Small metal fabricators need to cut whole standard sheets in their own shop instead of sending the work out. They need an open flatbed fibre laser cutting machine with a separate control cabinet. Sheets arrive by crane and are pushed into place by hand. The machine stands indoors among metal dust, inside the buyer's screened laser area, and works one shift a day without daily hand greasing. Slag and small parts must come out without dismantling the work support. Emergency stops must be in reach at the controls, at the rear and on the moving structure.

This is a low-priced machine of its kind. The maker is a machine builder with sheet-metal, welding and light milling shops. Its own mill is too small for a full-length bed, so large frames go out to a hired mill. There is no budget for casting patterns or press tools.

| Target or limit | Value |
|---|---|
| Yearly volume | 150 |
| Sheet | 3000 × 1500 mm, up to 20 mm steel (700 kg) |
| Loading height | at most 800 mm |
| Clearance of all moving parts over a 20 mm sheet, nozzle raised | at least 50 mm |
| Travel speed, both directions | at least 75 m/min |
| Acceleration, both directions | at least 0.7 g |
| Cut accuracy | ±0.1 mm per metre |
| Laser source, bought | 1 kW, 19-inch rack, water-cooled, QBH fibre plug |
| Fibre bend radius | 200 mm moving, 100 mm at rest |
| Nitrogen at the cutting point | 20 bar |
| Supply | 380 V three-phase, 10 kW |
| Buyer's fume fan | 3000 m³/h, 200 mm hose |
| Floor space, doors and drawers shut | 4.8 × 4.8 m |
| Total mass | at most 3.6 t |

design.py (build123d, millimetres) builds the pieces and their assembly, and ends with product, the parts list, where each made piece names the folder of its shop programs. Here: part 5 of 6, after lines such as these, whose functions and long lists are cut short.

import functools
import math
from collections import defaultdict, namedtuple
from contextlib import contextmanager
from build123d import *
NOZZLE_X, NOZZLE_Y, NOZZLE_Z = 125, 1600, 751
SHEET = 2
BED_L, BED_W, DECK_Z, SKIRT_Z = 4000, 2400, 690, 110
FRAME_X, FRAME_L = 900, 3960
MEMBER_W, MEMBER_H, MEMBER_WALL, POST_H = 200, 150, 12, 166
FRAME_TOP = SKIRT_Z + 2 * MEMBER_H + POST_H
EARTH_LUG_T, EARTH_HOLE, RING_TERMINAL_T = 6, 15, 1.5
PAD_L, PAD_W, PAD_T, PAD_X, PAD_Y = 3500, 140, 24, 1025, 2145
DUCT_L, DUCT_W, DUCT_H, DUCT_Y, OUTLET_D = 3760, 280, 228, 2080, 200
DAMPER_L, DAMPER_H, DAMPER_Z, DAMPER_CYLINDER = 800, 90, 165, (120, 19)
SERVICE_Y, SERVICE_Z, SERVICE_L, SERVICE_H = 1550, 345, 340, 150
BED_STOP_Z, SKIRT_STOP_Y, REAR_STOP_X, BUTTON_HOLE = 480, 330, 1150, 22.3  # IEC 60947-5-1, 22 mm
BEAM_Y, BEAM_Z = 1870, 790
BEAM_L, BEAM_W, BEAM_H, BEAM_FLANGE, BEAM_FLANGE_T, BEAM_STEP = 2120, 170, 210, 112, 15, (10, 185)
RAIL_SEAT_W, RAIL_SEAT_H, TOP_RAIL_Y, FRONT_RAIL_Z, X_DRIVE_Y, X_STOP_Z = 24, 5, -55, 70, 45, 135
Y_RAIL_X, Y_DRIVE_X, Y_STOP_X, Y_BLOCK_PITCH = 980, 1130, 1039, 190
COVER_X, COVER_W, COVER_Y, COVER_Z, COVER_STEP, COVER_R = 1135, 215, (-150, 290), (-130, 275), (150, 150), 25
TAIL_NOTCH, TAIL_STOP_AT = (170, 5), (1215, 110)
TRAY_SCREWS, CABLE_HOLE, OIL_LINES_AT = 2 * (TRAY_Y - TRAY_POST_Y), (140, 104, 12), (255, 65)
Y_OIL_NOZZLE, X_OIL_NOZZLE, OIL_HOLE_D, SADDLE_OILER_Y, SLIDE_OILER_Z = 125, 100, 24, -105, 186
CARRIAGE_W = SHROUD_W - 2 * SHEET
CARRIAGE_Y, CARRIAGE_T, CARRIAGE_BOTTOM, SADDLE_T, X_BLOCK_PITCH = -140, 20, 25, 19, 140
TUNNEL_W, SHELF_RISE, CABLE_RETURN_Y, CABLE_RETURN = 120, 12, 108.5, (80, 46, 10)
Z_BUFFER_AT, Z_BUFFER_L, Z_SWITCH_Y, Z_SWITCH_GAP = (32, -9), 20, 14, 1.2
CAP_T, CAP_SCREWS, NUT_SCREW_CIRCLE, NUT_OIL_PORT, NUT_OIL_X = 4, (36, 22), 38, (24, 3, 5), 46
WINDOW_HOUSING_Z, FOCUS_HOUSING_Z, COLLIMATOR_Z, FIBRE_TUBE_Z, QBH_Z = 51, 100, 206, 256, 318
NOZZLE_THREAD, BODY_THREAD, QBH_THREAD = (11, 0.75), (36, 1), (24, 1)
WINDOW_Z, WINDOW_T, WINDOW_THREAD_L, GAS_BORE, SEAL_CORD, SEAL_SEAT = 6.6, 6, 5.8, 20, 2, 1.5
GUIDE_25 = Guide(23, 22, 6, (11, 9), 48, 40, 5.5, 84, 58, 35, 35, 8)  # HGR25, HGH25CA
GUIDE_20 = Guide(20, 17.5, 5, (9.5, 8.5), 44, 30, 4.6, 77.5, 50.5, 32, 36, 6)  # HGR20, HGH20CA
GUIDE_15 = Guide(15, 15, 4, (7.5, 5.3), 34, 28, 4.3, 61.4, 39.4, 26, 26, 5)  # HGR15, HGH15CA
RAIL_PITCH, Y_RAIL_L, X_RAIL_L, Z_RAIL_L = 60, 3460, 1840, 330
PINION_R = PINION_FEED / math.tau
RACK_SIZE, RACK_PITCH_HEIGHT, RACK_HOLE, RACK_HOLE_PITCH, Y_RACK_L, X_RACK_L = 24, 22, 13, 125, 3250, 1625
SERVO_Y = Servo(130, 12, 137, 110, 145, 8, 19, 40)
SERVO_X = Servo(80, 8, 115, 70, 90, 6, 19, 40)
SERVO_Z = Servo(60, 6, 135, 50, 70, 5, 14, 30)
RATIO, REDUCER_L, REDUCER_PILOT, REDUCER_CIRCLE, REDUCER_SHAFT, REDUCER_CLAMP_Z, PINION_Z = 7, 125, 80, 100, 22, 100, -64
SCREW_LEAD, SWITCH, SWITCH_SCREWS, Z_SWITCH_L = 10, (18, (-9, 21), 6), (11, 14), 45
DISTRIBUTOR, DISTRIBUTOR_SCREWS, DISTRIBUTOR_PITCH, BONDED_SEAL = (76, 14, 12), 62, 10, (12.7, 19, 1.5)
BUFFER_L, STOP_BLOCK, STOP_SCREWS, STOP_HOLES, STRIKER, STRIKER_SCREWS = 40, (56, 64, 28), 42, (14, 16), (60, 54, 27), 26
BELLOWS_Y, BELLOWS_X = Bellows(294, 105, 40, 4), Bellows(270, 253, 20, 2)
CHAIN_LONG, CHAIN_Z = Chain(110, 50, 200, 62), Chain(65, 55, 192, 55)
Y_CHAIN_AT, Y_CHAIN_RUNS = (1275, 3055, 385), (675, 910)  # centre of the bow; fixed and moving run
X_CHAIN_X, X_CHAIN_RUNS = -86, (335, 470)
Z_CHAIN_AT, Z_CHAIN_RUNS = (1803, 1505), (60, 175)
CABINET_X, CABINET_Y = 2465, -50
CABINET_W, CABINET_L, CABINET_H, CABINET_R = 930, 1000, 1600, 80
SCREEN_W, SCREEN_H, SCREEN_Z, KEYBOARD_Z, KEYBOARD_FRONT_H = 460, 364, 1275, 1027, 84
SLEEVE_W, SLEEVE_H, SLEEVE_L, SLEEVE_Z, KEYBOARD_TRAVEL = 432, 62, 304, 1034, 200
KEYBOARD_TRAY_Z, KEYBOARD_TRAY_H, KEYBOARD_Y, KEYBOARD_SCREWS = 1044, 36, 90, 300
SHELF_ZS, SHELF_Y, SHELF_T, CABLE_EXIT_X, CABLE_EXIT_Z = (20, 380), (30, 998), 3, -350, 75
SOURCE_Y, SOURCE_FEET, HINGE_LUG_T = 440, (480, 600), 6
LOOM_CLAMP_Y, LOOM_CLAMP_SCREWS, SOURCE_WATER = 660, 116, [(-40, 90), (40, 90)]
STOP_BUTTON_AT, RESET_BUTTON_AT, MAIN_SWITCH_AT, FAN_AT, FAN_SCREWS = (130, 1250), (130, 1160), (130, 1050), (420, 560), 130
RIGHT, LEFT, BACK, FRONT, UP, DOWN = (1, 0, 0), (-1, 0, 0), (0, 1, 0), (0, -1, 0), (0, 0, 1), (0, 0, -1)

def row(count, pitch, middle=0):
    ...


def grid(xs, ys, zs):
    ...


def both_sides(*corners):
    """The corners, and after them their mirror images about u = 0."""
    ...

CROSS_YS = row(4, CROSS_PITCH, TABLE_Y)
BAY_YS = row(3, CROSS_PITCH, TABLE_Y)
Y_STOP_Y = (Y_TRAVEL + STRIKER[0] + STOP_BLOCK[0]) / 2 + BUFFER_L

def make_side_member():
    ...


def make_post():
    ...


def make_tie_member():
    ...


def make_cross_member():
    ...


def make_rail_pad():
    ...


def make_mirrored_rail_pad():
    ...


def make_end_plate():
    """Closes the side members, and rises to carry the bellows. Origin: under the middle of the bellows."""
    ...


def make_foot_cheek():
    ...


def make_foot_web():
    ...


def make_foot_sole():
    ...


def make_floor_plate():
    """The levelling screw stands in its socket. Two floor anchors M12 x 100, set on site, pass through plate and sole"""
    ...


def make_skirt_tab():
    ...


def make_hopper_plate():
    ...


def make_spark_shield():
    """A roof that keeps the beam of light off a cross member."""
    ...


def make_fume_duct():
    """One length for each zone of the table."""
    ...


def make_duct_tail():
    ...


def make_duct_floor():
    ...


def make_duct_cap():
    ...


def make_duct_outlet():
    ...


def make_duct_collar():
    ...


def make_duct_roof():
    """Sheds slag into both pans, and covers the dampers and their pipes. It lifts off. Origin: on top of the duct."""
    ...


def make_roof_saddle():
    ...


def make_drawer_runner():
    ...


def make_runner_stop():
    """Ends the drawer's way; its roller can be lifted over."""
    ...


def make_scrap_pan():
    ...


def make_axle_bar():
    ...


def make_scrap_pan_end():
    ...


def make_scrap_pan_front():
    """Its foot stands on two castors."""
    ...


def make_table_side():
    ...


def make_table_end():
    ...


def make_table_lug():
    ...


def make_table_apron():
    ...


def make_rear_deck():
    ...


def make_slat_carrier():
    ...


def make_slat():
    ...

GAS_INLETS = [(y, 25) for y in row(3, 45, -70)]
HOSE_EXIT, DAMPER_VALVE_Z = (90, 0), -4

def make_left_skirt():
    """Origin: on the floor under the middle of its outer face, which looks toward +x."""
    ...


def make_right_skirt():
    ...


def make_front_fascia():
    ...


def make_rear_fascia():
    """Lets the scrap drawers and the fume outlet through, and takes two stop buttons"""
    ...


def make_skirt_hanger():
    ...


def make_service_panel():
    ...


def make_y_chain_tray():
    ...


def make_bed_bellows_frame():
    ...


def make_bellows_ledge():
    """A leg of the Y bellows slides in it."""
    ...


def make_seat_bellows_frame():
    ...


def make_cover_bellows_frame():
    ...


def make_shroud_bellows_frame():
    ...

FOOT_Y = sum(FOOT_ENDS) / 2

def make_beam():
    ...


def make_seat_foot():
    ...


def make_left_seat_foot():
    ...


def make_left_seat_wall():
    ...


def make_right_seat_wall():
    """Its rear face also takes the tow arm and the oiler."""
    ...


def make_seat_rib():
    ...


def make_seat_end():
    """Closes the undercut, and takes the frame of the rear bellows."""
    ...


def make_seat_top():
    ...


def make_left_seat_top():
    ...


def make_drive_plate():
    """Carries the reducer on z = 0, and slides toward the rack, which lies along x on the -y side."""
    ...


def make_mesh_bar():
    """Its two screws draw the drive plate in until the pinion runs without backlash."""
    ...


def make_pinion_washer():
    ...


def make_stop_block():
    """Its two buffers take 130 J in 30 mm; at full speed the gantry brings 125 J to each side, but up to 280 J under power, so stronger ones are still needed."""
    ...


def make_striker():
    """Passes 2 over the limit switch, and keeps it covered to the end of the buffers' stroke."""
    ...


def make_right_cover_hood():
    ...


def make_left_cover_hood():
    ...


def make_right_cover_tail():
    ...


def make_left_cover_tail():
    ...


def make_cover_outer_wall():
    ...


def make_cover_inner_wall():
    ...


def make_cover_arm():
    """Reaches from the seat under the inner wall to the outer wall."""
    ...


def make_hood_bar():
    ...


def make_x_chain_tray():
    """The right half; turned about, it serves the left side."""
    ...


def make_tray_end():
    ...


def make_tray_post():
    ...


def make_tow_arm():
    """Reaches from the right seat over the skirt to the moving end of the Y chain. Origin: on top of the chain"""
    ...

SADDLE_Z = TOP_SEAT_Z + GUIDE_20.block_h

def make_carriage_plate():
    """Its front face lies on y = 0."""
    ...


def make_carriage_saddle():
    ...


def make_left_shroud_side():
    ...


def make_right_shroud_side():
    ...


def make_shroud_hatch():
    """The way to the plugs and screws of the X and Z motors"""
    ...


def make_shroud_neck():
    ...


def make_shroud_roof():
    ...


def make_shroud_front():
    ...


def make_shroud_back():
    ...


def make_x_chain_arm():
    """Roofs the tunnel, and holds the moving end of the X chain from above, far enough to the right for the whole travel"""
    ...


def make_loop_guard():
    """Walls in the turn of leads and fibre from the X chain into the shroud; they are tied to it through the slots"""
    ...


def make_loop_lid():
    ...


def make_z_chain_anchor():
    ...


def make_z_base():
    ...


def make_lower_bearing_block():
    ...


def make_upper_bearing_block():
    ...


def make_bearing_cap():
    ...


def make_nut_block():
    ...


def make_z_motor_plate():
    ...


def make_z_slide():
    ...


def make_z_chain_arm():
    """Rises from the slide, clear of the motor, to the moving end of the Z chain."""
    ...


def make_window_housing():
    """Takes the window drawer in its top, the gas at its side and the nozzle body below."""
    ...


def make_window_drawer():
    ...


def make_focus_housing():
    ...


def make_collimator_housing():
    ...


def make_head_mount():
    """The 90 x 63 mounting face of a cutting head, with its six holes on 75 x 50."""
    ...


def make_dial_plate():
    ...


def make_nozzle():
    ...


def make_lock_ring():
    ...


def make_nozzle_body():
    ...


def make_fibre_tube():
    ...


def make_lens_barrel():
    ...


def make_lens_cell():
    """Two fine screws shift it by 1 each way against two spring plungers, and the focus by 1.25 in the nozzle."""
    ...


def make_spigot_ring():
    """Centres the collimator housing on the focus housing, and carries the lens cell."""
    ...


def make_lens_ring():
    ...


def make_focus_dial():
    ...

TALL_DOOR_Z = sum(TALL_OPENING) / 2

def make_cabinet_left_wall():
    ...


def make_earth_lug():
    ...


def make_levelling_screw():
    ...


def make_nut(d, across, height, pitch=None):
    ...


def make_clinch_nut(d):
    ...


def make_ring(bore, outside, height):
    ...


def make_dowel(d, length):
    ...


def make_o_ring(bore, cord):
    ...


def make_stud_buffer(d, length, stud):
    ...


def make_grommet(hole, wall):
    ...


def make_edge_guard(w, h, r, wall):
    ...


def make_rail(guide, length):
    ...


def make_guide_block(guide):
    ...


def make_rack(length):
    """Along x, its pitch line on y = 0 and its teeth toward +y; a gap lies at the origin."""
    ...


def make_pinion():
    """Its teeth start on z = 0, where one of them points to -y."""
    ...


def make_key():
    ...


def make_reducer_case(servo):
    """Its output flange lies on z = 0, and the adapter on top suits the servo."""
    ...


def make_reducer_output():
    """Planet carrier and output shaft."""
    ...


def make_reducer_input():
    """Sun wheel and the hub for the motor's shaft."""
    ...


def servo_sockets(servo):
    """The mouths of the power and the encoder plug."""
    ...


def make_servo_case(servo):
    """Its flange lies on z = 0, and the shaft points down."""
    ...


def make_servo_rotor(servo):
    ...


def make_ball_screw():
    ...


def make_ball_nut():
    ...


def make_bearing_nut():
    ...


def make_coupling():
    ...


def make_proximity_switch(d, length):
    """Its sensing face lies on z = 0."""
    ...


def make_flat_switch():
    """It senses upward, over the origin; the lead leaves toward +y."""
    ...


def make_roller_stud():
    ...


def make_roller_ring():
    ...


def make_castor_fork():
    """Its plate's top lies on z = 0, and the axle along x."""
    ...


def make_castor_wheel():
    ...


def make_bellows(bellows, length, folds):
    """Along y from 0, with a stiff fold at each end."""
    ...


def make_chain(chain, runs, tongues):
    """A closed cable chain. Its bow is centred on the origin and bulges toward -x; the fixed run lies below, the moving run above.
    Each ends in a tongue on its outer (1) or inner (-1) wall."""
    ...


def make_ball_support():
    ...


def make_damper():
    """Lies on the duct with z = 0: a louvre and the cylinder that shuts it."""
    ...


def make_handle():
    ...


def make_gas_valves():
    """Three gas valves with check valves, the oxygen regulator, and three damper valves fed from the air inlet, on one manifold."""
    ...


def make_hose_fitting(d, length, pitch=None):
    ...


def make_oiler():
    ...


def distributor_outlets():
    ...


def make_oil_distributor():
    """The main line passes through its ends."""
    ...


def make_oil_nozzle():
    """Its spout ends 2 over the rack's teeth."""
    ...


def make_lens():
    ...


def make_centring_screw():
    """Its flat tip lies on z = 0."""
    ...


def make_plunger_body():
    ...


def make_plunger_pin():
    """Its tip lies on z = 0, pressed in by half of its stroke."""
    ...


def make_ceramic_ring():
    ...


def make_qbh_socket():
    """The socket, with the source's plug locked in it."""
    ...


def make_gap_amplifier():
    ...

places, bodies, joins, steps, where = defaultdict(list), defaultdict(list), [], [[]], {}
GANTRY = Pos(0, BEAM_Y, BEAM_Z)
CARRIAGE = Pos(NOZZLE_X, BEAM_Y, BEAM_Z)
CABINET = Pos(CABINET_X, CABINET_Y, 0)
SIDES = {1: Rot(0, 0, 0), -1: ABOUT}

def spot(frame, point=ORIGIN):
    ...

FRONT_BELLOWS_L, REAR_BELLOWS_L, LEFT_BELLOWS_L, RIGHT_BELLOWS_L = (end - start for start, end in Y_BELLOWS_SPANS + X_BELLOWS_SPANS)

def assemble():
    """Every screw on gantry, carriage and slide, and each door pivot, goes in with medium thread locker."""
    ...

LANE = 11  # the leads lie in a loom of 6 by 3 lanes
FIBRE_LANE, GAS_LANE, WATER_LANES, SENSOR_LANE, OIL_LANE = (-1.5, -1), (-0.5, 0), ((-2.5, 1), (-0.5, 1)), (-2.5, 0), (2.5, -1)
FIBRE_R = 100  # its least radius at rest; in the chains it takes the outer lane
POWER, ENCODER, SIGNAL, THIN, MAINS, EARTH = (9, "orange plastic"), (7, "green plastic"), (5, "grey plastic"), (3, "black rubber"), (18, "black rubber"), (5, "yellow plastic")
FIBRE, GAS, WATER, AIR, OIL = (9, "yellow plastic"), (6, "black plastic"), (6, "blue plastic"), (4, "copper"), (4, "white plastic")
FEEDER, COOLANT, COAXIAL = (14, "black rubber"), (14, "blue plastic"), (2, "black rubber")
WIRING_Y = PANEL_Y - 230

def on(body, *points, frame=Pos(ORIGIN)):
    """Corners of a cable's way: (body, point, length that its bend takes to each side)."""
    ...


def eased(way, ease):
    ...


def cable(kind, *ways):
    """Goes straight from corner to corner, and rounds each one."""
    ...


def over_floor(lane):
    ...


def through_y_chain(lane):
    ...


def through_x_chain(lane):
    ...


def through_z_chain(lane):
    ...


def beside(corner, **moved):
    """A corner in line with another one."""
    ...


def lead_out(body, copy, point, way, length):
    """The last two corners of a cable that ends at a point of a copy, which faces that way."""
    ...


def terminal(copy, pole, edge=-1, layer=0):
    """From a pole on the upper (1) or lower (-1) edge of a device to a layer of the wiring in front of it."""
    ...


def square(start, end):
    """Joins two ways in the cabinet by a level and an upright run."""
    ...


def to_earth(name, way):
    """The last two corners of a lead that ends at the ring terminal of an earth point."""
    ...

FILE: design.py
def cabinet_wiring():
    def wall(y, z, depth, layer):
        return on("bed", (CABINET_W / 2 - depth, y, z), (CABINET_W / 2 - depth - 45, y, z), (CABINET_W / 2 - depth - 45, WIRING_Y - 10 * layer, z), frame=CABINET)

    def source(x, y, z):
        return on("bed", (150, SOURCE_Y + 360, z), (150, SOURCE_Y + 440, z), (x, SOURCE_Y + 440, z), (x, y, z), (x, y, SHELF_ZS[1] + 40), (x, y - 100, SHELF_ZS[1] + 70), frame=CABINET)

    drives = ("Servo drive-1", "Servo drive-2", "Servo drive-3", "Z servo drive-1")
    breakers = ("Branch breaker-1", "Branch breaker-2", "Branch breaker-3", "Small breaker-1", "Branch breaker-4")
    links = [(FEEDER, ("Circuit breaker-1", 1, -1), ("Line filter-1", 2, -1)), (FEEDER, ("Line filter-1", 1, 1), ("Contactor-1", 2, 1)),
             (FEEDER, ("Contactor-1", 3, -1), ("Contactor-2", 1, -1)), (FEEDER, ("Contactor-2", 2, 1), ("Terminal strip-1", 12, 1)),
             *((FEEDER, ("Terminal strip-1", pole, 1), (breaker, 1, 1)) for pole, breaker in zip((0, 3, 6, 9, 15), breakers)),
             *((POWER, (breaker, 1, -1), (drive, 1, 1)) for breaker, drive in zip(breakers, drives)),
             (FEEDER, ("Line filter-1", 3, 1), ("Small breaker-2", 1, 1)), (POWER, ("Small breaker-2", 1, -1), ("Power supply-1", 4, 1)),
             *((SIGNAL, ("Computer-1", 1 + 2 * n, 1), (drive, 3, 1)) for n, drive in enumerate(drives)),
             *((SIGNAL, ("Safety relay-1", 1 + n, 1), (drive, 2, 1)) for n, drive in enumerate(drives)),
             (SIGNAL, ("Safety relay-1", 5, 1), ("Contactor-1", 0, 1)), (SIGNAL, ("Safety relay-1", 6, 1), ("Contactor-2", 0, 1)),
             (SIGNAL, ("Power supply-1", 4, -1), ("Safety relay-1", 0, -1)),
             (SIGNAL, ("Power supply-1", 0, -1), ("Computer-1", 8, 1)), (SIGNAL, ("Power supply-1", 2, -1), ("Height controller-1", 0, 1)),
             (SIGNAL, ("Safety relay-1", 0, 1), ("Terminal board-1", "supply", 0)), (SIGNAL, ("Computer-1", 9, 1), ("Terminal board-1", "card", 0)),
             (SIGNAL, ("Computer-1", 9, -1), ("Height controller-1", 2, -1))]
    wires = [cable(kind, eased(square(terminal(*a, n % 9), terminal(*b, n % 9)[::-1]), 45)) for n, (kind, a, b) in enumerate(links)]
    door = on("tall door", (150, 45, SCREEN_Z - 100), (150, 110, SCREEN_Z - 100), (330, 110, SCREEN_Z - 100), frame=CABINET) + on("bed", (330, 280, 900), frame=CABINET)
    drawer = on("keyboard drawer", *grid(0, (KEYBOARD_Y + 70, SLEEVE_L + 40), KEYBOARD_TRAY_Z + 7), frame=CABINET)
    drawer += on("tall door", (0, SLEEVE_L + 40, 950), (0, 270, 800), (300, 90, 800), frame=CABINET)
    for kind, start, end in ((FEEDER, wall(MAIN_SWITCH_AT[0], MAIN_SWITCH_AT[1] + 5, 60, 3), ("Circuit breaker-1", 1, 1, 3)),
                             (SIGNAL, wall(*STOP_BUTTON_AT, 50, 5), ("Safety relay-1", 2, -1, 5)),
                             (SIGNAL, wall(*RESET_BUTTON_AT, 50, 6), ("Safety relay-1", 5, -1, 6)),
                             (THIN, wall(FAN_AT[0] - 57, FAN_AT[1], 40, 9), ("Power supply-1", 3, -1, 9)),
                             (POWER, source(-CABLE_EXIT_X - 24, SOURCE_Y, 130), ("Branch breaker-4", 1, -1, 7)),
                             (SIGNAL, source(-CABLE_EXIT_X, SOURCE_Y + 28, 160), ("Safety relay-1", 7, -1, 4)),
                             (SIGNAL, source(-CABLE_EXIT_X + 24, SOURCE_Y, 190), ("Computer-1", 8, -1, 6)),
                             (ENCODER, door, ("Computer-1", 6, 1, 13)), (THIN, drawer + on("bed", (300, 270, 800), frame=CABINET), ("Computer-1", 4, 1, 14))):
        wires.append(cable(kind, eased(square(start, terminal(*end)[::-1]), 45)))
    x, (y, z) = -CABLE_EXIT_X, MAIN_SWITCH_AT
    inlet = on("bed", (x, CABINET_L + 25, CABLE_EXIT_Z), (x, SOURCE_Y, CABLE_EXIT_Z), (x, SOURCE_Y, SHELF_ZS[1] + 100), (x - 30, y, SHELF_ZS[1] + 100), (x - 30, y, z - 9),
               (CABINET_W / 2 - 60, y, z - 9), frame=CABINET)
    earths = {"cabinet": [], "tall door": [(x - 60, 280, 620), (x - 60, 280, TALL_DOOR_Z - 90)],
              "low door": [(x, SOURCE_Y - 28, SHELF_ZS[1] + 50), (x, SOURCE_Y - 28, 260), (x, 200, 260)]}
    wires += [cable(EARTH, terminal("Terminal strip-1", 6 + 3 * n), on("bed", *way, frame=CABINET), to_earth(name, BACK)) for n, (name, way) in enumerate(earths.items())]
    wires += [cable(COOLANT, on("bed", (u, CABINET_L - 14, v), (u, CABINET_L - 100, v), (u, SOURCE_Y + 360, v), frame=CABINET)) for u, v in SOURCE_WATER]
    return wires + [cable(MAINS, eased(inlet, 70))]


def from_cabinet(lane, *pole):
    trunk = over_floor(lane)
    start = terminal(*pole, layer=lane[1] - 2 + lane[0] / 6)
    return square(start, trunk)


def to_gantry(lane, *pole):
    return from_cabinet(lane, *pole) + through_y_chain(lane)


def to_carriage(lane, way):
    return way[:-1] + through_x_chain(lane)


def through_skirt(y, z, x=BED_W / 2 - 55):
    """Out through the grommet of the service panel, at a place in it."""
    y, z = SERVICE_Y + HOSE_EXIT[0] + y, SERVICE_Z + HOSE_EXIT[1] + z
    return on("bed", (x, y, z), (Y_CHAIN_AT[0], y, z))


def to_button(body, n):
    return lead_out(body, f"Stop button-{n}", (0, 0, -50), DOWN, 30)


def to_switch(body, n, length):
    return lead_out(body, f"Limit switch-{n}", (0, SWITCH[1][1], SWITCH[2] / 2), BACK, length)


def bed_wiring():
    def inward(lane, place, *pole):
        way, y = from_cabinet(lane, *pole), SERVICE_Y + 30 + LANE * lane[1]
        return way + beside(way[-1], y=y) + beside(way[-1], y=y, z=120) + through_skirt(*place)[::-1]

    wires, gap_x = [], FRAME_X + MEMBER_W + 30
    for n, end, lane in zip((1, 2), (-1, 1), WATER_LANES):
        way, tail, y = inward(lane, (4 * end, -18), "Terminal board-1", f"input {n}"), to_switch("bed", n, 13.5), PAD_Y + end * (Y_STOP_Y + STOP_BLOCK[0])
        along_rack = beside(tail[0], x=gap_x, y=y) + beside(tail[0], y=y) + tail
        wires.append(cable(THIN, way, beside(way[-1], z=285), on("bed", (gap_x, y, 285)), eased(along_rack, 12)))
    way = inward(GAS_LANE, (-16, 8), "Terminal board-1", "valves")
    wires.append(cable(SIGNAL, way, lead_out("bed", "Gas valves-1", (-55, GAS_INLETS[2][0] + 16, GAS_INLETS[2][1]), BACK, 40)))
    way = inward((0, 2), (16, 8), "Terminal strip-1", 0)
    wires.append(cable(EARTH, way, to_earth("bed", RIGHT)))
    way, (skirt, right, left) = inward((1, 2), (17, -6), "Safety relay-1", 3), (to_button("bed", n) for n in (1, 2, 3))
    over_duct = on("bed", *((x, right[0][1].Y, z) for x, z in both_sides((REAR_STOP_X, 395), (DUCT_W, 395), (DUCT_W - 80, 450))))
    return wires + [cable(SIGNAL, way, beside(way[-1], z=275), beside(skirt[0], z=275), skirt),
                    cable(SIGNAL, skirt[::-1], beside(skirt[0], y=BED_L - 200), right), cable(SIGNAL, right[::-1], over_duct, left)]


def damper_pipes():
    """Copper tube 4 x 1, clipped under a cross member and then under the eaves of the duct roof."""
    pipes, under = [], FRAME_TOP - MEMBER_H - 3
    for n in range(2 * len(BAY_YS)):
        left, zone = divmod(n, len(BAY_YS))
        x, y, z, across = PAD_X - 6 * n, SERVICE_Y + GAS_INLETS[zone][0], SERVICE_Z + DAMPER_VALVE_Z - 3 + 6 * left, row(6, 6, CROSS_YS[1])[n]
        tail = lead_out("bed", f"Zone damper-{n + 1}", (DAMPER_CYLINDER[0] / 2, 0, DAMPER_CYLINDER[1]), RIGHT, 30)
        eaves, end, level = tail[0][1] + Vector(0, 0, 24 + 5 * zone)
        way = on("bed", (BED_W / 2 - 70, y, z), (x, y, z), (x, across, z), (x, across, under), (eaves, across, under), (eaves, across, level), (eaves, end, level))
        pipes.append(cable(AIR, eased(way + tail, 12)))
    return pipes


def gantry_wiring():
    wires, cavity_z, riser_x = [], BEAM_Z + 170, Y_CHAIN_AT[0] + 10
    for n, (kind, socket) in enumerate(zip((POWER, ENCODER), servo_sockets(SERVO_Y))):
        way, plug = to_gantry((n - 2.5, 2 * n - 1), "Servo drive-1", 4 * n), lead_out("gantry", "Y servo-1", socket, BACK, 45)
        wires.append(cable(kind, way, beside(way[-1], y=BEAM_Y + 125, z=760), beside(plug[0], y=BEAM_Y + 125), plug))
        way, plug, y = to_gantry((n - 0.5, -1), "Servo drive-2", 4 * n), lead_out("gantry", "Y servo-2", socket, BACK, 75 - 25 * n), BEAM_Y - 14 - 12 * n
        wires.append(cable(kind, way, on("gantry", (riser_x + 12 * n, BEAM_Y + 125, 760), (riser_x + 12 * n, BEAM_Y + 125, cavity_z), (riser_x + 12 * n, y, cavity_z),
                                         (-COVER_X - 20, y, cavity_z)), beside(plug[0], y=y, z=cavity_z + 20), plug))
    for n in range(2):
        way, x, y = to_gantry((1.5 + n, -1), "Terminal board-1", f"input {3 + n}"), riser_x + 30 - 6 * n, BEAM_Y - 48 + 10 * n
        tail, past_beam = to_switch("gantry", 3 + n, 19), (1 - 2 * n) * (BEAM_L / 2 + 25)
        along_beam = on("gantry", (past_beam, y, cavity_z)) + beside(tail[0], x=past_beam) + tail
        wires.append(cable(THIN, way, on("gantry", (x, BEAM_Y + 125, 760), (x, BEAM_Y + 125, cavity_z), (x, y, cavity_z)), eased(along_beam, 15)))
    way, right, left, (x, z) = to_gantry((2, -1), "Safety relay-1", 4), to_button("gantry", 4), to_button("gantry", 5), TAIL_STOP_AT
    wires.append(cable(SIGNAL, way, beside(way[-1], z=740), beside(right[0], z=800), right))
    wires.append(cable(SIGNAL, right[1:], on("gantry", *both_sides((x, 125, z), (x, 70, 155), (x, 20, 155)), frame=GANTRY), left[1:]))
    way, lug = to_gantry((-1.5, 0), "Terminal strip-1", 3), to_earth("gantry", BACK)
    wires.append(cable(EARTH, way, beside(way[-1], z=lug[0][1].Z), lug))
    way, plug = to_gantry((2.5, 0), "Terminal board-1", "oiler"), lead_out("gantry", "Oiler-1", (32, 25, 122), RIGHT, 215)
    return wires + [cable(SIGNAL, way, on("gantry", (riser_x + 50, BEAM_Y + 180, 810), (riser_x + 50, BEAM_Y + 255, 810)), beside(plug[0], z=810), plug)]


def to_block(body, copy, guide):
    return lead_out(body, copy, (guide.block_l / 2 + 5, 0, guide.block_h - 6), RIGHT, 16)


def to_nozzle(body, n):
    return lead_out(body, f"Oil nozzle-{n}", (0, 0, 14), UP, 30)


def gantry_oil():
    """Six metered lines, to the Y blocks and racks; the left ones cross in the beam."""
    lines, past_beam = [], BEAM_L / 2 + 22
    for left, side in enumerate(SIDES):
        for n in range(3):
            way = on("gantry", (32, 19 + 6 * left, 100 + 6 * n), frame=where["Oiler-1"])
            (_, y, z), drop, low = way[0][1] - GANTRY.position, side * (COVER_X + 20 + 6 * n), -92 + 6 * n
            across = [(COVER_X + 44, y), (COVER_X + 44, 78), *both_sides((past_beam, 78), (past_beam - 16, 66)), (drop, 78)]
            way += on("gantry", *((u, v, z) for u, v in (across if left else [(drop, y)])), *grid(drop, Y_OIL_NOZZLE, (z, low)), frame=GANTRY)
            if n == 0:
                lines.append(way + to_nozzle("gantry", 1 + left))
            else:
                hole, nipple = FOOT_Y + 12 - 8 * n, to_block("gantry", f"Y guide block-{2 * n - 1 + left}", GUIDE_25)[1:]
                way += on("gantry", *grid(side * (BEAM_L / 2 + 10), (Y_OIL_NOZZLE, hole), low), (side * Y_RAIL_X, hole, low), frame=GANTRY)
                lines.append(way + beside(nipple[0], y=BEAM_Y + hole) + nipple)
    return lines


def carriage_oil():
    """To the X blocks and the X rack."""
    outlets, over, under = on("carriage", *distributor_outlets(), frame=where["Oil distributor-1"]), SADDLE_Z + SADDLE_T + 8, SADDLE_Z - 6
    nozzle = to_nozzle("carriage", 3)
    lines = [outlets[4:] + on("carriage", (20, -75, over), (X_OIL_NOZZLE, -75, over + 36), frame=CARRIAGE) + nozzle]
    for n, side in enumerate((-1, 1)):
        top, front = (to_block("carriage", f"X guide block-{n + first}", GUIDE_20) for first in (1, 3))
        lines.append([outlets[3 * n]] + on("carriage", *grid(side * 6, TOP_RAIL_Y, (over, under)), frame=CARRIAGE) + top[1:])
        behind_plate = [(side * x, CARRIAGE_Y + CARRIAGE_T + 3, z) for x, z in ((38, under), (38, 100), (10, 100))]
        lines.append([outlets[1 + n]] + on("carriage", *grid(side * 2.5, TOP_RAIL_Y - 5, (over, under)), (side * 15, -85, under), *behind_plate, frame=CARRIAGE) + front)
    return lines


def slide_oil():
    """To the Z blocks and the ball nut, through the holes of the slide."""
    outlets, lines = on("slide", *distributor_outlets(), frame=where["Oil distributor-2"]), []
    ends = [to_block("slide", f"Z guide block-{n}", GUIDE_15) for n in (2, 1, 3, 4)]
    ends.insert(2, lead_out("slide", "Ball nut-1", NUT_OIL_PORT, RIGHT, NUT_OIL_X - NUT_OIL_PORT[0]))
    for outlet, end, sag in zip(outlets, ends, (0, 0, 8, 0, 0)):
        lines.append([outlet] + beside(outlet, z=end[0][1].Z - sag) + beside(end[0], y=outlet[1].Y) + end)
    return lines


def oil_lines():
    """The oiler's main line runs through the X and Z chains to the two distributors."""
    def port(body, n, side, length):
        return lead_out(body, f"Oil distributor-{n}", (side * DISTRIBUTOR[0] / 2, 0, DISTRIBUTOR[2] / 2), (side, 0, 0), length)

    start, x_chain, z_chain = lead_out("gantry", "Oiler-1", (32, 31, 106), RIGHT, 200)[::-1], through_x_chain(OIL_LANE)[2:], through_z_chain((-2, 0))
    inlet, outlet, end = port("carriage", 1, 1, 35), port("carriage", 1, -1, 60)[::-1], port("slide", 2, 1, 20)
    riser = beside(outlet[1], z=x_chain[-1][1].Z + 12)
    riser += beside(riser[0], y=z_chain[0][1].Y) + beside(z_chain[0], z=riser[0][1].Z)
    mains = [cable(OIL, start, beside(x_chain[0], z=start[0][1].Z), x_chain[1:], beside(x_chain[-1], x=inlet[0][1].X), beside(inlet[0], z=x_chain[-1][1].Z), inlet),
             cable(OIL, outlet, riser, z_chain, beside(z_chain[-1], x=end[0][1].X, z=NOZZLE_Z + QBH_Z + 100), beside(end[0], z=NOZZLE_Z + QBH_Z), end)]
    return mains + [cable(OIL, eased(way, 12)) for way in gantry_oil() + carriage_oil() + slide_oil()]


def carriage_wiring():
    wires, wall = [], NOZZLE_X - CARRIAGE_W / 2
    for n, kind in enumerate((POWER, ENCODER)):
        lane = (0.5 + n, 1)
        way, plug = to_carriage(lane, to_gantry(lane, "Servo drive-3", 4 * n)), lead_out("carriage", "X servo-1", servo_sockets(SERVO_X)[n], BACK, 36)
        wires.append(cable(kind, way, beside(way[-1], x=plug[0][1].X), beside(plug[0], y=way[-1][1].Y) * (1 - n), plug))
        lane = (0.5 + n, 0)
        way, plug = to_carriage(lane, to_gantry(lane, "Z servo drive-1", 3 * n)), lead_out("carriage", "Z servo-1", servo_sockets(SERVO_Z)[n], BACK, 50)
        x = wall + 52 - 12 * n
        wires.append(cable(kind, way, beside(way[-1], x=x), beside(way[-1], x=x, y=plug[0][1].Y), beside(plug[0], x=x), plug))
    way, plug = to_carriage((2.5, 0.5), to_gantry((2.5, 0.5), "Terminal board-1", "brake")), lead_out("carriage", "Z servo-1", (0, SERVO_Z.flange / 2, 60), BACK, 40)
    wires.append(cable(THIN, way, beside(way[-1], x=wall + 30), beside(way[-1], x=wall + 30, y=plug[0][1].Y), beside(plug[0], x=wall + 30), plug))
    for n in range(2):
        lane = (2.3 + 0.4 * n, 1)
        way = to_carriage(lane, to_gantry(lane, "Terminal board-1", f"input {5 + n}"))
        tail = lead_out("carriage", f"Z limit switch-{n + 1}", (0, 0, Z_SWITCH_L + 6), UP, 15 - 4 * n)
        wires.append(cable(THIN, way, beside(way[-1], x=tail[0][1].X), beside(tail[0], z=way[-1][1].Z), tail))
    return wires


def fibre():
    """Leaves the loom wherever that turns tighter than the fibre bears."""
    floor, y_chain, x_chain, z_chain = over_floor(FIBRE_LANE), through_y_chain(FIBRE_LANE), through_x_chain(FIBRE_LANE), through_z_chain((0, -1))
    way = lead_out("bed", "Laser source-1", (-210, 360, floor[2][1].Z - SHELF_ZS[0]), BACK, 80)[::-1] + beside(floor[2], y=CABINET_Y + CABINET_L - 80)
    loop = beside(x_chain[5], x=X_CHAIN_X + X_CHAIN_RUNS[1] + FIBRE_R)[0][1]
    under = (z_chain[0][1].Y, loop.Z - 2 * FIBRE_R)
    way += floor[3:] + y_chain[:-2] + beside(y_chain[-2], y=BEAM_Y + 115) + beside(x_chain[3], x=Y_CHAIN_AT[0] - 20)
    way += x_chain[4:6] + on("carriage", tuple(loop), (loop.X, *under), (NOZZLE_X, *under))
    way += z_chain + on("slide", (0, 0, 135), frame=where["QBH socket-1"])
    turns = [0, *((b[1] - a[1]).get_angle(c[1] - b[1]) for a, b, c in zip(way, way[1:], way[2:])), 0]
    return cable(FIBRE, [(body, point, max(ease, FIBRE_R * math.tan(math.radians(turn / 2)))) for (body, point, ease), turn in zip(way, turns)])


def head_lines():
    def to_head(lane, way, end):
        way, chain = to_carriage(lane, way), through_z_chain((math.copysign(1, end[0][1].X - NOZZLE_X), lane[0] + 1.5))
        return way + beside(way[-1], x=chain[0][1].X) + chain

    def hose(kind, lane, start, place, fitting):
        way = start[::-1] + through_skirt(*place, start[0][1].X)
        chain, end = through_y_chain(lane)[2:], lead_out("slide", fitting, (0, 0, 18), UP, 22)
        way += beside(chain[0], y=chain[0][1].Y - 200, z=way[-1][1].Z)
        return cable(kind, to_head(lane, way + chain, end), beside(end[0], z=NOZZLE_Z + QBH_Z + 50), end)

    socket, probe = lead_out("slide", "Gap amplifier-1", (11, 7, 30), UP, 16), lead_out("slide", "Gap amplifier-1", (11, 7, -30), DOWN, 70)
    return [cable(THIN, to_head(SENSOR_LANE, to_gantry(SENSOR_LANE, "Height controller-1", 0), socket), beside(socket[0], y=NOZZLE_Y + 15, z=NOZZLE_Z + QBH_Z + 50),
                  beside(socket[0], y=NOZZLE_Y + 15, z=NOZZLE_Z + COLLIMATOR_Z + 20), socket),
            cable(COAXIAL, on("slide", (12.3, 0, 2), (30, 0, 2), frame=where["Ceramic ring-1"]), probe),
            hose(GAS, GAS_LANE, lead_out("bed", "Gas valves-1", (-28, -5, 14), BACK, 20), (0, 14), "Head fitting-1"),
            *(hose(WATER, lane, lead_out("bed", f"Bulkhead fitting-{4 + n}", (0, 0, -14), DOWN, 34 - 12 * n), (6 - 12 * n, -6), f"Head fitting-{3 - n}")
              for n, lane in enumerate(WATER_LANES))]


def cables():
    return cabinet_wiring() + bed_wiring() + damper_pipes() + gantry_wiring() + oil_lines() + carriage_wiring() + head_lines() + [fibre()]


# ---------------------------------------------------------------- Parts lists

S235, DC01, ALUMINIUM = "mild steel S235", "steel DC01", "aluminium 6061-T6"
WHITE, GREY, DARK, BLACK = "#eceeee paint", "#a9adb0 paint", "#3c3e40 paint", "#1b1c1d paint"

MADE = {  # (material, finish): pieces
    (S235, BLACK): ["Side member", "Post", "Tie member", "Cross member", "End plate", "Foot cheek", "Foot web", "Foot sole", "Floor plate", "Skirt tab",
                    "Hopper plate", "Spark shield", "Fume duct", "Duct tail", "Duct floor", "Duct cap", "Duct outlet", "Duct collar", "Drawer runner",
                    "Table side", "Table end", "Table lug", "Table apron", "Rear deck", "Slat carrier", "Rail pad", "Mirrored rail pad",
                    "Bellows ledge", "Runner stop", "Duct roof", "Roof saddle"],
    (S235, "blackened steel"): ["Slat", "Pinion washer", "Bearing cap"],  # the slats only keep their mill scale, oiled
    (S235, DARK): ["Scrap pan", "Scrap pan end", "Scrap pan front", "Axle bar", "Bed bellows frame", "Seat bellows frame"],
    (S235, GREY): ["Seat foot", "Left seat foot", "Left seat wall", "Right seat wall", "Seat rib", "Seat end", "Seat top", "Left seat top", "Tow arm",
                   "Service panel", "Tray post", "Z chain arm", "Cable bridge", "Cable trunk", "Trunk cap", "Trunk ear"],
    (S235, WHITE): ["Cabinet bar", "Hinge lug", "X chain arm", "Cover arm", "Hood bar", "Door keeper", "Z chain anchor", "Cover bellows frame", "Shroud bellows frame",
                    "Skirt ledge", "Door stay", "Stay lug"],
    (S235, "steel"): ["Earth lug"],
    (DC01, WHITE): ["Left skirt", "Right skirt", "Front fascia", "Rear fascia", "Skirt hanger", "Left cover hood", "Right cover hood", "Left cover tail",
                    "Right cover tail", "Cover outer wall", "Cover inner wall", "Left shroud side", "Right shroud side", "Shroud neck",
                    "Shroud roof", "Shroud front", "Shroud back", "Shroud hatch", "Cabinet left wall", "Cabinet right wall", "Cabinet roof",
                    "Cabinet front", "Cabinet back", "Cabinet shelf", "Tall door", "Low door", "Keyboard sleeve", "Rear hatch", "Loop guard", "Loop lid"],
    (DC01, GREY): ["Y chain tray", "X chain tray", "Tray end"],
    (DC01, DARK): ["Keyboard tray", "Keyboard front"],
    ("galvanised steel DX51D", "zinc steel"): ["Mounting plate"],
    ("aluminium 6063-T6", "aluminium"): ["Beam"],
    (ALUMINIUM, "aluminium"): ["Drive plate", "Mesh bar", "Stop block", "Striker", "Carriage plate", "Carriage saddle", "Nut block", "Z motor plate"],
    (ALUMINIUM, "black anodised aluminium"): ["Z base", "Lower bearing block", "Upper bearing block", "Z slide", "Window housing", "Window drawer",
                                              "Focus housing", "Collimator housing", "Head mount", "Dial plate", "Lock ring", "Nozzle body", "Fibre tube",
                                              "Lens barrel", "Lens cell", "Spigot ring", "Lens ring", "Focus dial"],
    ("copper", "copper"): ["Nozzle"],
    ("FR4", "green"): ["Terminal board"],
}

STANDARD = {
    "Levelling screw": "ISO4017 M16x50", "Lock nut M16": "ISO4032 M16", "Washer M8": "ISO7089 M8", "Pivot washer": "NYLON M8",
    "Dowel 8x20": "ISO2338 8x20", "Dowel 4x10": "ISO2338 4x10", "Dowel 3x14": "ISO2338 3x14",
    "Dial O-ring": "ORING 20x2", "Gas seal": "ORING 20x2", "Nozzle body seal": "ORING 36x2",
    "Lower bearing inner ring": "BEARING 6000", "Lower bearing outer ring": "BEARING 6000",
}
SCREW_STANDARDS = {"Cap screw": "ISO4762", "Button screw": "ISO7380", "Set screw": "ISO4026"}

UNITS = {  # what is ordered: (piece, material, finish, grams) for each of its parts
    "profile rail HGR25 x 3460": [("Y rail", "steel", "steel", 11100)],
    "profile rail HGR20 x 1840": [("X rail", "steel", "steel", 4070)],
    "profile rail HGR15 x 330": [("Z rail", "steel", "steel", 480)],

    "linear ball guide block HGH25CA, preloaded, with wipers": [("Y guide block", "steel", "steel", 510)],
    "linear ball guide block HGH20CA, preloaded, with wipers": [("X guide block", "steel", "steel", 300)],
    "linear ball guide block HGH15CA, preloaded, with wipers": [("Z guide block", "steel", "steel", 180)],
    "helical rack module 2, 24 x 24 x 3250, hardened and ground": [("Y rack", "steel", "steel", 13100)],
    "helical rack module 2, 24 x 24 x 1625, hardened and ground": [("X rack", "steel", "steel", 6550)],
    "helical pinion module 2, 30 teeth, hardened and ground": [("Pinion", "steel", "steel", 720)],
    "parallel key DIN 6885 A 6 x 6 x 28": [("Key", "steel", "steel", 8)],
    "planetary reducer size 90, 7:1, 140 N m, for a 130 flange": [("Y reducer", "aluminium", "aluminium", 2700), ("Y reducer output", "steel", "steel", 1200), ("Y reducer input", "steel", "steel", 300)],
    "planetary reducer size 90, 7:1, 140 N m, for an 80 flange": [("X reducer", "aluminium", "aluminium", 2100), ("X reducer output", "steel", "steel", 1200), ("X reducer input", "steel", "steel", 300)],
    "AC servo motor 400 V 850 W, 5.4 N m, 3000 rpm, with 23-bit encoder": [("Y servo", "aluminium", BLACK, 4100), ("Y servo rotor", "steel", "steel", 1400)],
    "AC servo motor 400 V 750 W, 2.4 N m, 3000 rpm, with 23-bit encoder": [("X servo", "aluminium", BLACK, 2000), ("X servo rotor", "steel", "steel", 650)],
    "AC servo motor 400 V 400 W, 1.27 N m, 3000 rpm, with encoder and 24 V brake": [("Z servo", "aluminium", BLACK, 1350), ("Z servo rotor", "steel", "steel", 400)],
    "ball screw 16 x 10 with flanged nut and machined ends": [("Ball screw", "steel", "steel", 390), ("Ball nut", "steel", "steel", 230)],
    "angular contact ball bearing 7001, 12 x 28 x 8, sealed": [("Thrust bearing inner ring", "steel", "steel", 8), ("Thrust bearing outer ring", "steel", "steel", 13)],
    "self-locking bearing nut M12 x 1": [("Bearing nut", "steel", "blackened steel", 20)],
    "disc coupling 30 x 36, bores 10 and 14, 4 N m": [("Coupling", "aluminium", "aluminium", 55)],
    "cellular polyurethane buffer 25 x 40 with M6 stud, 65 J": [("Buffer", "rubber", "black rubber", 18)],
    "polyurethane buffer 16 x 20 with M4 stud": [("Z buffer", "rubber", "black rubber", 6)],
    "flat inductive proximity switch 18 x 30 x 6, 24 V, normally closed, 3 mm on all metals": [("Limit switch", "zinc", "nickel", 15)],
    "inductive proximity switch M8, 24 V, normally closed, 2 mm on all metals": [("Z limit switch", "brass", "nickel", 12)],
    "flanged ball transfer unit, machined steel, 25 mm ball, 125 kg": [("Ball support", "steel", "zinc steel", 260)],
    "sealed track roller KR 32, stud M12 x 1.5": [("Roller stud", "steel", "steel", 40), ("Roller ring", "steel", "steel", 63)],
    "fixed castor 75 x 25, polyamide wheel on ball bearings, 150 kg": [("Castor fork", "steel", "zinc steel", 190), ("Castor wheel", "PA6", "black plastic", 125)],
    "ball slide 27 x 10 x 300, travel 200, with hold-in and hold-out detent": [("Slide channel", "steel", "zinc steel", 160), ("Slide runner", "steel", "zinc steel", 110)],
    "pneumatic louvre damper 800 x 90": [("Zone damper", "steel", "zinc steel", 3000)],
    "bridge handle, M6 at 120": [("Handle", "PA6-GF30", "black plastic", 70)],
    "assist gas manifold 25 bar with regulator, three gas and three damper solenoid valves 24 V": [("Gas valves", "aluminium", "aluminium", 1700)],
    "bulkhead hose fitting M12 x 1": [("Bulkhead fitting", "brass", "nickel", 35)],
    "bonded seal M12, stainless with FKM lip, cleaned for oxygen": [("Bonded seal", "stainless steel", "stainless steel", 1.5)],
    "hose fitting M5 for 6 mm tube": [("Head fitting", "brass", "nickel", 8)],
    "timed oiler 24 V, 0.4 litre, with six metered outlets and a main line": [("Oiler", "PC", "#d8c890 plastic", 1200)],
    "metering oil distributor, five outlets for 4 mm tube": [("Oil distributor", "brass", "brass", 100)],
    "oil nozzle M6 for 4 mm tube": [("Oil nozzle", "brass", "brass", 9)],
    "rubber grommet for a 56 hole": [("Hose grommet", "rubber", "black rubber", 6)],
    "rubber grommet for a 96 hole": [("Cable grommet", "rubber", "black rubber", 10)],
    "closed cable drag chain 110 x 50, R200, 36 links, with end brackets and tie combs": [("Cable drag chain Y", "PA6-GF30", "#66686a plastic", 3500)],
    "closed cable drag chain 110 x 50, R200, 23 links, with end brackets and tie combs": [("Cable drag chain X", "PA6-GF30", "#66686a plastic", 2200)],
    "closed cable drag chain 65 x 55, R192, 15 links, with end brackets and tie combs": [("Cable drag chain Z", "PA6-GF30", "#66686a plastic", 950)],
    "folded way bellows 294 x 105, 56 folds, flame-retardant": [("Folded bellows front", "fabric", "#4a4b4b fabric", 1500)],
    "folded way bellows 294 x 105, 48 folds, flame-retardant": [("Folded bellows rear", "fabric", "#4a4b4b fabric", 1400)],
    "folded way bellows 270 x 253, 56 folds, flame-retardant, left": [("Folded bellows left", "fabric", "#4a4b4b fabric", 1400)],
    "folded way bellows 270 x 253, 56 folds, flame-retardant, right": [("Folded bellows right", "fabric", "#4a4b4b fabric", 1400)],
    "fused silica lens 30 mm, f 100": [("Collimator lens", "glass", "clear", 9)],
    "fused silica lens 30 mm, f 125": [("Focus lens", "glass", "clear", 9)],
    "fused silica protective window 27.9 x 6": [("Protective window", "glass", "clear", 8)],
    "fine adjusting screw M5 x 0.5 x 21, knurled head": [("Centring screw", "stainless steel", "stainless steel", 9)],
    "spring plunger M6 with pin, stroke 3, 10 to 20 N": [("Plunger body", "stainless steel", "stainless steel", 2.5), ("Plunger pin", "stainless steel", "stainless steel", 0.4)],
    "ceramic nozzle holder 28 x 12, M11, with its contact": [("Ceramic ring", "ceramic", "white ceramic", 18)],
    "QBH fibre socket and plug": [("QBH socket", "stainless steel", "stainless steel", 350)],
    "capacitive gap amplifier": [("Gap amplifier", "aluminium", BLACK, 40)],
    "fibre laser source 1 kW, 400 V, water-cooled, 19 inch": [("Laser source", "steel", DARK, 50000)],
    "circuit breaker 3-pole 400 V 32 A": [("Circuit breaker", "PA6-GF30 V0", "light grey plastic", 360)],
    "circuit breaker 3-pole 400 V 10 A, curve C": [("Branch breaker", "PA6-GF30 V0", "light grey plastic", 360)],
    "circuit breaker 3-pole 400 V 4 A, curve C": [("Small breaker", "PA6-GF30 V0", "light grey plastic", 360)],
    "line filter 3-phase 400 V 36 A": [("Line filter", "aluminium", "aluminium", 1200)],
    "contactor 3-pole 400 V 32 A, 24 V coil, with mirror contact": [("Contactor", "PA6-GF30 V0", "dark grey plastic", 540)],
    "two-channel safety relay 24 V with monitored reset, instant and delayed contacts": [("Safety relay", "PC V0", "yellow plastic", 450)],
    "power supply 400 V to 24 V 10 A": [("Power supply", "aluminium", "aluminium", 1000)],
    "servo drive 400 V 1 kW, 3.5 A, 10.5 A peak": [("Servo drive", "PC V0", "dark grey plastic", 1700)],
    "servo drive 400 V 500 W, 1.9 A, 5.5 A peak": [("Z servo drive", "PC V0", "dark grey plastic", 1000)],
    "capacitive height controller 24 V": [("Height controller", "aluminium", GREY, 800)],
    "industrial computer 24 V with motion card": [("Computer", "steel", DARK, 4500)],
    "terminal strip 18-way 6 mm2, 41 A, bridged by phase, with earth bar": [("Terminal strip", "PA6 V0", "grey plastic", 350)],
    "panel monitor 21 inch 24 V": [("Monitor", "aluminium", DARK, 4200), ("Monitor glass", "glass", "#aeb2b8 plastic", 700)],
    "keyboard with touch pad and two M4 inserts, USB": [("Keyboard", "ABS", "black plastic", 550)],
    "emergency stop button 22 mm, two NC contacts": [("Stop button", "PA6 V0", "red plastic", 70)],
    "push button 22 mm, one NO contact": [("Reset button", "PA6 V0", "blue plastic", 35)],
    "main switch 3-pole 400 V 32 A, central fixing": [("Main switch", "PA6 V0", "yellow plastic", 220)],
    "fixing nut M22 x 1": [("Ring nut", "PA6", "black plastic", 4)],
    "filter fan 24 V 6 W, 150 mm": [("Filter fan", "ABS V0", "light grey plastic", 450)],
    "cable gland M32 x 1.5": [("Mains gland", "PA6", "black plastic", 30)],
    "gland nut M32 x 1.5": [("Gland nut", "PA6", "black plastic", 6)],
    "shoulder screw 8 x 4, M6": [("Pivot screw", "steel", "steel", 8)],
    "rubber buffer 20 x 7.5 with M5 stud": [("Door buffer", "rubber", "black rubber", 6)],
    "compact quarter-turn lock M16 with key, detent and cam": [("Lock case", "zinc", WHITE, 32), ("Lock spindle", "zinc", "chrome", 20), ("Lock cam", "steel", "zinc steel", 16)],
    "thin nut M16 x 1": [("Thin nut M16", "steel", "zinc steel", 6)],
    "thin nut M12 x 1": [("Thin nut M12", "brass", "nickel", 5)],
    "thin nut M8 x 1": [("Thin nut M8", "brass", "nickel", 3)],
    "knurled self-clinching nut S-M4-2": [("Clinch nut M4", "steel", "zinc steel", 0.7)],
    "knurled self-clinching nut S-M5-2": [("Clinch nut M5", "steel", "zinc steel", 0.8)],
    "ring terminal M6 with toothed washer": [("Ring terminal", "copper", "nickel", 1.1)],
    "bulkhead hose fitting M22 x 1": [("Water bulkhead", "brass", "nickel", 95)],
    "split strain relief clamp with foam inserts, 70 x 43": [("Loom clamp", "PA6", "black plastic", 150)],
    "rubber grommet for a 44 hole": [("Oil line grommet", "rubber", "black rubber", 5)],
    "rubber grommet for a 96 hole in 3 mm sheet": [("Shelf grommet", "rubber", "black rubber", 11)],
    "rubber grommet strip for 4 mm sheet, 470 long": [("Tray grommet", "rubber", "black rubber", 17)],
    "rubber grommet strip for 2 mm sheet, 235 long": [("Shroud grommet", "rubber", "black rubber", 7)],
    "hexagon standoff M3 x 10, male and female": [("Standoff", "brass", "brass", 2)],
}
CHAINS = {"Cable drag chain Y": ("bed", "gantry"), "Cable drag chain X": ("gantry", "carriage"), "Cable drag chain Z": ("carriage", "slide")}
BELLOWS = {"Folded bellows front": ("bed", "gantry"), "Folded bellows rear": ("bed", "gantry"),
           "Folded bellows left": ("gantry", "carriage"), "Folded bellows right": ("gantry", "carriage")}

threads = {}


def copies(name, part):
    threads[name] = part.threads
    return [place * part for place in places[name]]


def parts_list():
    listed = {name: {"folder": name.lower().replace(" ", "_"), "material": material, "finish": finish} for (material, finish), names in MADE.items() for name in names}
    for bought, parts in UNITS.items():
        listed |= {name: {"bought": bought, "material": material, "finish": finish, "grams": grams} for name, material, finish, grams in parts}
    for name, entry in listed.items():
        if threads[name]:
            entry["threads"] = threads[name]
        if name in CHAINS:
            entry["flexible"] = True
    listed |= {name: {"bought": standard} for name, standard in STANDARD.items()}
    return listed | {name: {"bought": name.replace(kind, standard)} for kind, standard in SCREW_STANDARDS.items() for name in places if name.startswith(kind)}


def joint(name, kind, on, moves, at, axis, **more):
    return {"name": name, "type": kind, "on": on, "moves": moves, "at": spot(at), "axis": list(axis), **more}


def rack_force(torque):
    return round(0.95 * torque * RATIO * 1000 / PINION_R, -1)


def screw_force(torque):
    return round(0.9 * torque * math.tau * 1000 / SCREW_LEAD, -1)


if __name__ == "__main__":
    assemble()
    assembly = Compound(children=[
        *copies("Cable drag chain Y", make_chain(CHAIN_LONG, Y_CHAIN_RUNS, (1, 1))),  # Cable drag chain Y
        *copies("Cable drag chain X", make_chain(CHAIN_LONG, X_CHAIN_RUNS, (1, 1))),  # Cable drag chain X
        *copies("Cable drag chain Z", make_chain(CHAIN_Z, Z_CHAIN_RUNS, (-1, -1))),  # Cable drag chain Z
        *copies("Folded bellows front", make_bellows(BELLOWS_Y, FRONT_BELLOWS_L, 56)),  # Folded bellows front
        *copies("Folded bellows rear", make_bellows(BELLOWS_Y, REAR_BELLOWS_L, 48)),  # Folded bellows rear
        *copies("Folded bellows left", make_bellows(BELLOWS_X, LEFT_BELLOWS_L, 56)),  # Folded bellows left
        *copies("Folded bellows right", make_bellows(BELLOWS_X, RIGHT_BELLOWS_L, 56)),  # Folded bellows right
        *copies("Side member", make_side_member()),  # Side member
        *copies("Tie member", make_tie_member()),  # Tie member
        *copies("Post", make_post()),  # Post
        *copies("Earth lug", make_earth_lug()),  # Earth lug
        *copies("Ring terminal", make_ring(6.4, 12, RING_TERMINAL_T)),  # Ring terminal
        *copies("Cross member", make_cross_member()),  # Cross member
        *copies("Rail pad", make_rail_pad()),  # Rail pad
        *copies("Mirrored rail pad", make_mirrored_rail_pad()),  # Mirrored rail pad
        *copies("Bellows ledge", make_bellows_ledge()),  # Bellows ledge
        *copies("End plate", make_end_plate()),  # End plate
        *copies("Foot web", make_foot_web()),  # Foot web
        *copies("Foot cheek", make_foot_cheek()),  # Foot cheek
        *copies("Foot sole", make_foot_sole()),  # Foot sole
        *copies("Skirt tab", make_skirt_tab()),  # Skirt tab
        *copies("Drawer runner", make_drawer_runner()),  # Drawer runner
        *copies("Runner stop", make_runner_stop()),  # Runner stop
        *copies("Duct floor", make_duct_floor()),  # Duct floor
        *copies("Fume duct", make_fume_duct()),  # Fume duct
        *copies("Clinch nut M4", make_clinch_nut(4)),  # Clinch nut M4
        *copies("Duct tail", make_duct_tail()),  # Duct tail
        *copies("Duct cap", make_duct_cap()),  # Duct cap
        *copies("Duct outlet", make_duct_outlet()),  # Duct outlet
        *copies("Duct collar", make_duct_collar()),  # Duct collar
        *copies("Hopper plate", make_hopper_plate()),  # Hopper plate
        *copies("Spark shield", make_spark_shield()),  # Spark shield
        *copies("Lock nut M16", make_nut(16, 24, 14.8)),  # Lock nut M16
        *copies("Levelling screw", make_levelling_screw()),  # Levelling screw
        *copies("Floor plate", make_floor_plate()),  # Floor plate
        *copies("Zone damper", make_damper()),  # Zone damper
        *copies("Duct roof", make_duct_roof()),  # Duct roof
        *copies("Roof saddle", make_roof_saddle()),  # Roof saddle
        *copies("Y rail", make_rail(GUIDE_25, Y_RAIL_L)),  # Y rail
        *copies("Y rack", make_rack(Y_RACK_L)),  # Y rack
        *copies("Y guide block", make_guide_block(GUIDE_25)),  # Y guide block
        *copies("Stop block", make_stop_block()),  # Stop block
        *copies("Buffer", make_stud_buffer(25, BUFFER_L, 6)),  # Buffer
        *copies("Limit switch", make_flat_switch()),  # Limit switch
        *copies("Thin nut M12", make_nut(12, 17, 4, 1)),  # Thin nut M12
        *copies("Bed bellows frame", make_bed_bellows_frame()),  # Bed bellows frame
        *copies("Right skirt", make_right_skirt()),  # Right skirt
        *copies("Skirt hanger", make_skirt_hanger()),  # Skirt hanger
        *copies("Skirt ledge", make_bellows_ledge()),  # Skirt ledge
        *copies("Left skirt", make_left_skirt()),  # Left skirt
        *copies("Front fascia", make_front_fascia()),  # Front fascia
        *copies("Rear fascia", make_rear_fascia()),  # Rear fascia
        *copies("Service panel", make_service_panel()),  # Service panel
        *copies("Gas valves", make_gas_valves()),  # Gas valves
        *copies("Bonded seal", make_ring(*BONDED_SEAL)),  # Bonded seal
        *copies("Bulkhead fitting", make_hose_fitting(12, 14, 1)),  # Bulkhead fitting
        *copies("Hose grommet", make_grommet(56, 3)),  # Hose grommet
        *copies("Y chain tray", make_y_chain_tray()),  # Y chain tray
        *copies("Scrap pan", make_scrap_pan()),  # Scrap pan
        *copies("Scrap pan end", make_scrap_pan_end()),  # Scrap pan end
        *copies("Scrap pan front", make_scrap_pan_front()),  # Scrap pan front
        *copies("Handle", make_handle()),  # Handle
        *copies("Axle bar", make_axle_bar()),  # Axle bar
        *copies("Roller stud", make_roller_stud()),  # Roller stud
        *copies("Roller ring", make_roller_ring()),  # Roller ring
        *copies("Castor fork", make_castor_fork()),  # Castor fork
        *copies("Castor wheel", make_castor_wheel()),  # Castor wheel
        *copies("Seat foot", make_seat_foot()),  # Seat foot
        *copies("Right seat wall", make_right_seat_wall()),  # Right seat wall
        *copies("Seat rib", make_seat_rib()),  # Seat rib
        *copies("Seat end", make_seat_end()),  # Seat end
        *copies("Seat top", make_seat_top()),  # Seat top
        *copies("Dowel 8x20", make_dowel(8, 20)),  # Dowel 8x20
        *copies("Striker", make_striker()),  # Striker
        *copies("Left seat wall", make_left_seat_wall()),  # Left seat wall
        *copies("Left seat foot", make_left_seat_foot()),  # Left seat foot
        *copies("Left seat top", make_left_seat_top()),  # Left seat top
        *copies("Oil nozzle", make_oil_nozzle()),  # Oil nozzle
        *copies("Mesh bar", make_mesh_bar()),  # Mesh bar
        *copies("Y reducer", make_reducer_case(SERVO_Y)),  # Y reducer
        *copies("Y reducer output", make_reducer_output()),  # Y reducer output
        *copies("Y reducer input", make_reducer_input()),  # Y reducer input
        *copies("Drive plate", make_drive_plate()),  # Drive plate
        *copies("Key", make_key()),  # Key
        *copies("Pinion", make_pinion()),  # Pinion
        *copies("Pinion washer", make_pinion_washer()),  # Pinion washer
        *copies("Y servo", make_servo_case(SERVO_Y)),  # Y servo
        *copies("Y servo rotor", make_servo_rotor(SERVO_Y)),  # Y servo rotor
        *copies("Washer M8", make_ring(8.4, 16, 1.6)),  # Washer M8
        *copies("Table side", make_table_side()),  # Table side
        *copies("Table end", make_table_end()),  # Table end
        *copies("Slat carrier", make_slat_carrier()),  # Slat carrier
        *copies("Table lug", make_table_lug()),  # Table lug
        *copies("Table apron", make_table_apron()),  # Table apron
        *copies("Rear deck", make_rear_deck()),  # Rear deck
        *copies("Slat", make_slat()),  # Slat
        *copies("Ball support", make_ball_support()),  # Ball support
        *copies("Beam", make_beam()),  # Beam
        *copies("X rail", make_rail(GUIDE_20, X_RAIL_L)),  # X rail
        *copies("X guide block", make_guide_block(GUIDE_20)),  # X guide block
        *copies("X rack", make_rack(X_RACK_L)),  # X rack
        *copies("Carriage saddle", make_carriage_saddle()),  # Carriage saddle
        *copies("Carriage plate", make_carriage_plate()),  # Carriage plate
        *copies("Oil distributor", make_oil_distributor()),  # Oil distributor
        *copies("X reducer", make_reducer_case(SERVO_X)),  # X reducer
        *copies("X reducer output", make_reducer_output()),  # X reducer output
        *copies("X reducer input", make_reducer_input()),  # X reducer input
        *copies("X servo", make_servo_case(SERVO_X)),  # X servo
        *copies("X servo rotor", make_servo_rotor(SERVO_X)),  # X servo rotor
        *copies("Z base", make_z_base()),  # Z base
        *copies("Z rail", make_rail(GUIDE_15, Z_RAIL_L)),  # Z rail
        *copies("Z guide block", make_guide_block(GUIDE_15)),  # Z guide block
        *copies("Ball screw", make_ball_screw()),  # Ball screw
        *copies("Ball nut", make_ball_nut()),  # Ball nut
        *copies("Nut block", make_nut_block()),  # Nut block
        *copies("Lower bearing inner ring", make_ring(10, 15.1, 8)),  # Lower bearing inner ring
        *copies("Lower bearing outer ring", make_ring(15.2, 26, 8)),  # Lower bearing outer ring
        *copies("Lower bearing block", make_lower_bearing_block()),  # Lower bearing block
        *copies("Upper bearing block", make_upper_bearing_block()),  # Upper bearing block
        *copies("Thrust bearing inner ring", make_ring(12, 18, 8)),  # Thrust bearing inner ring
        *copies("Thrust bearing outer ring", make_ring(18.1, 28, 8)),  # Thrust bearing outer ring
        *copies("Bearing cap", make_bearing_cap()),  # Bearing cap
        *copies("Bearing nut", make_bearing_nut()),  # Bearing nut
        *copies("Z buffer", make_stud_buffer(16, Z_BUFFER_L, 4)),  # Z buffer
        *copies("Z limit switch", make_proximity_switch(8, Z_SWITCH_L)),  # Z limit switch
        *copies("Thin nut M8", make_nut(8, 13, 4, 1)),  # Thin nut M8
        *copies("Coupling", make_coupling()),  # Coupling
        *copies("Z motor plate", make_z_motor_plate()),  # Z motor plate
        *copies("Z servo", make_servo_case(SERVO_Z)),  # Z servo
        *copies("Z servo rotor", make_servo_rotor(SERVO_Z)),  # Z servo rotor
        *copies("Z slide", make_z_slide()),  # Z slide
        *copies("Z chain arm", make_z_chain_arm()),  # Z chain arm
        *copies("Focus housing", make_focus_housing()),  # Focus housing
        *copies("Lens barrel", make_lens_barrel()),  # Lens barrel
        *copies("Focus lens", make_lens()),  # Focus lens
        *copies("Lens ring", make_lens_ring()),  # Lens ring
        *copies("Focus dial", make_focus_dial()),  # Focus dial
        *copies("Dowel 4x10", make_dowel(4, 10)),  # Dowel 4x10
        *copies("Dial O-ring", make_o_ring(20, 2)),  # Dial O-ring
        *copies("Dial plate", make_dial_plate()),  # Dial plate
        *copies("Collimator housing", make_collimator_housing()),  # Collimator housing
        *copies("Collimator lens", make_lens()),  # Collimator lens
        *copies("Spigot ring", make_spigot_ring()),  # Spigot ring
        *copies("Lens cell", make_lens_cell()),  # Lens cell
        *copies("Centring screw", make_centring_screw()),  # Centring screw
        *copies("Plunger body", make_plunger_body()),  # Plunger body
        *copies("Plunger pin", make_plunger_pin()),  # Plunger pin
        *copies("Fibre tube", make_fibre_tube()),  # Fibre tube
        *copies("QBH socket", make_qbh_socket()),  # QBH socket
        *copies("Window housing", make_window_housing()),  # Window housing
        *copies("Dowel 3x14", make_dowel(3, 14)),  # Dowel 3x14
        *copies("Gas seal", make_o_ring(GAS_BORE, SEAL_CORD)),  # Gas seal
        *copies("Window drawer", make_window_drawer()),  # Window drawer
        *copies("Protective window", make_ring(0, 27.9, WINDOW_T)),  # Protective window
        *copies("Nozzle body seal", make_o_ring(BODY_THREAD[0], SEAL_CORD)),  # Nozzle body seal
        *copies("Nozzle body", make_nozzle_body()),  # Nozzle body
        *copies("Ceramic ring", make_ceramic_ring()),  # Ceramic ring
        *copies("Lock ring", make_lock_ring()),  # Lock ring
        *copies("Nozzle", make_nozzle()),  # Nozzle
        *copies("Head fitting", make_hose_fitting(5, 5)),  # Head fitting
        *copies("Head mount", make_head_mount()),  # Head mount
        *copies("Gap amplifier", make_gap_amplifier()),  # Gap amplifier
        *copies("Tow arm", make_tow_arm()),  # Tow arm
        *copies("Oiler", make_oiler()),  # Oiler
        *copies("Cover outer wall", make_cover_outer_wall()),  # Cover outer wall
        *copies("Right cover tail", make_right_cover_tail()),  # Right cover tail
        *copies("Cover arm", make_cover_arm()),  # Cover arm
        *copies("Hood bar", make_hood_bar()),  # Hood bar
        *copies("Cover inner wall", make_cover_inner_wall()),  # Cover inner wall
        *copies("Oil line grommet", make_grommet(44, SHEET)),  # Oil line grommet
        *copies("Right cover hood", make_right_cover_hood()),  # Right cover hood
        *copies("Left cover tail", make_left_cover_tail()),  # Left cover tail
        *copies("Left cover hood", make_left_cover_hood()),  # Left cover hood
        *copies("Tray post", make_tray_post()),  # Tray post
        *copies("X chain tray", make_x_chain_tray()),  # X chain tray
        *copies("Tray end", make_tray_end()),  # Tray end
        *copies("Tray grommet", make_edge_guard(*CABLE_HOLE, 2 * SHEET)),  # Tray grommet
        *copies("Shroud neck", make_shroud_neck()),  # Shroud neck
        *copies("Right shroud side", make_right_shroud_side()),  # Right shroud side
        *copies("Left shroud side", make_left_shroud_side()),  # Left shroud side
        *copies("Shroud roof", make_shroud_roof()),  # Shroud roof
        *copies("Z chain anchor", make_z_chain_anchor()),  # Z chain anchor
        *copies("X chain arm", make_x_chain_arm()),  # X chain arm
        *copies("Shroud back", make_shroud_back()),  # Shroud back
        *copies("Loop guard", make_loop_guard()),  # Loop guard
        *copies("Loop lid", make_loop_lid()),  # Loop lid
        *copies("Shroud grommet", make_edge_guard(*CABLE_RETURN, SHEET)),  # Shroud grommet
        *copies("Shroud front", make_shroud_front()),  # Shroud front
        *copies("Shroud hatch", make_shroud_hatch()),  # Shroud hatch
        *copies("Seat bellows frame", make_seat_bellows_frame()),  # Seat bellows frame
        *copies("Cover bellows frame", make_cover_bellows_frame()),  # Cover bellows frame
        *copies("Shroud bellows frame", make_shroud_bellows_frame()),  # Shroud bellows frame
        *copies("Cabinet left wall", make_cabinet_left_wall()),  # Cabinet left wall
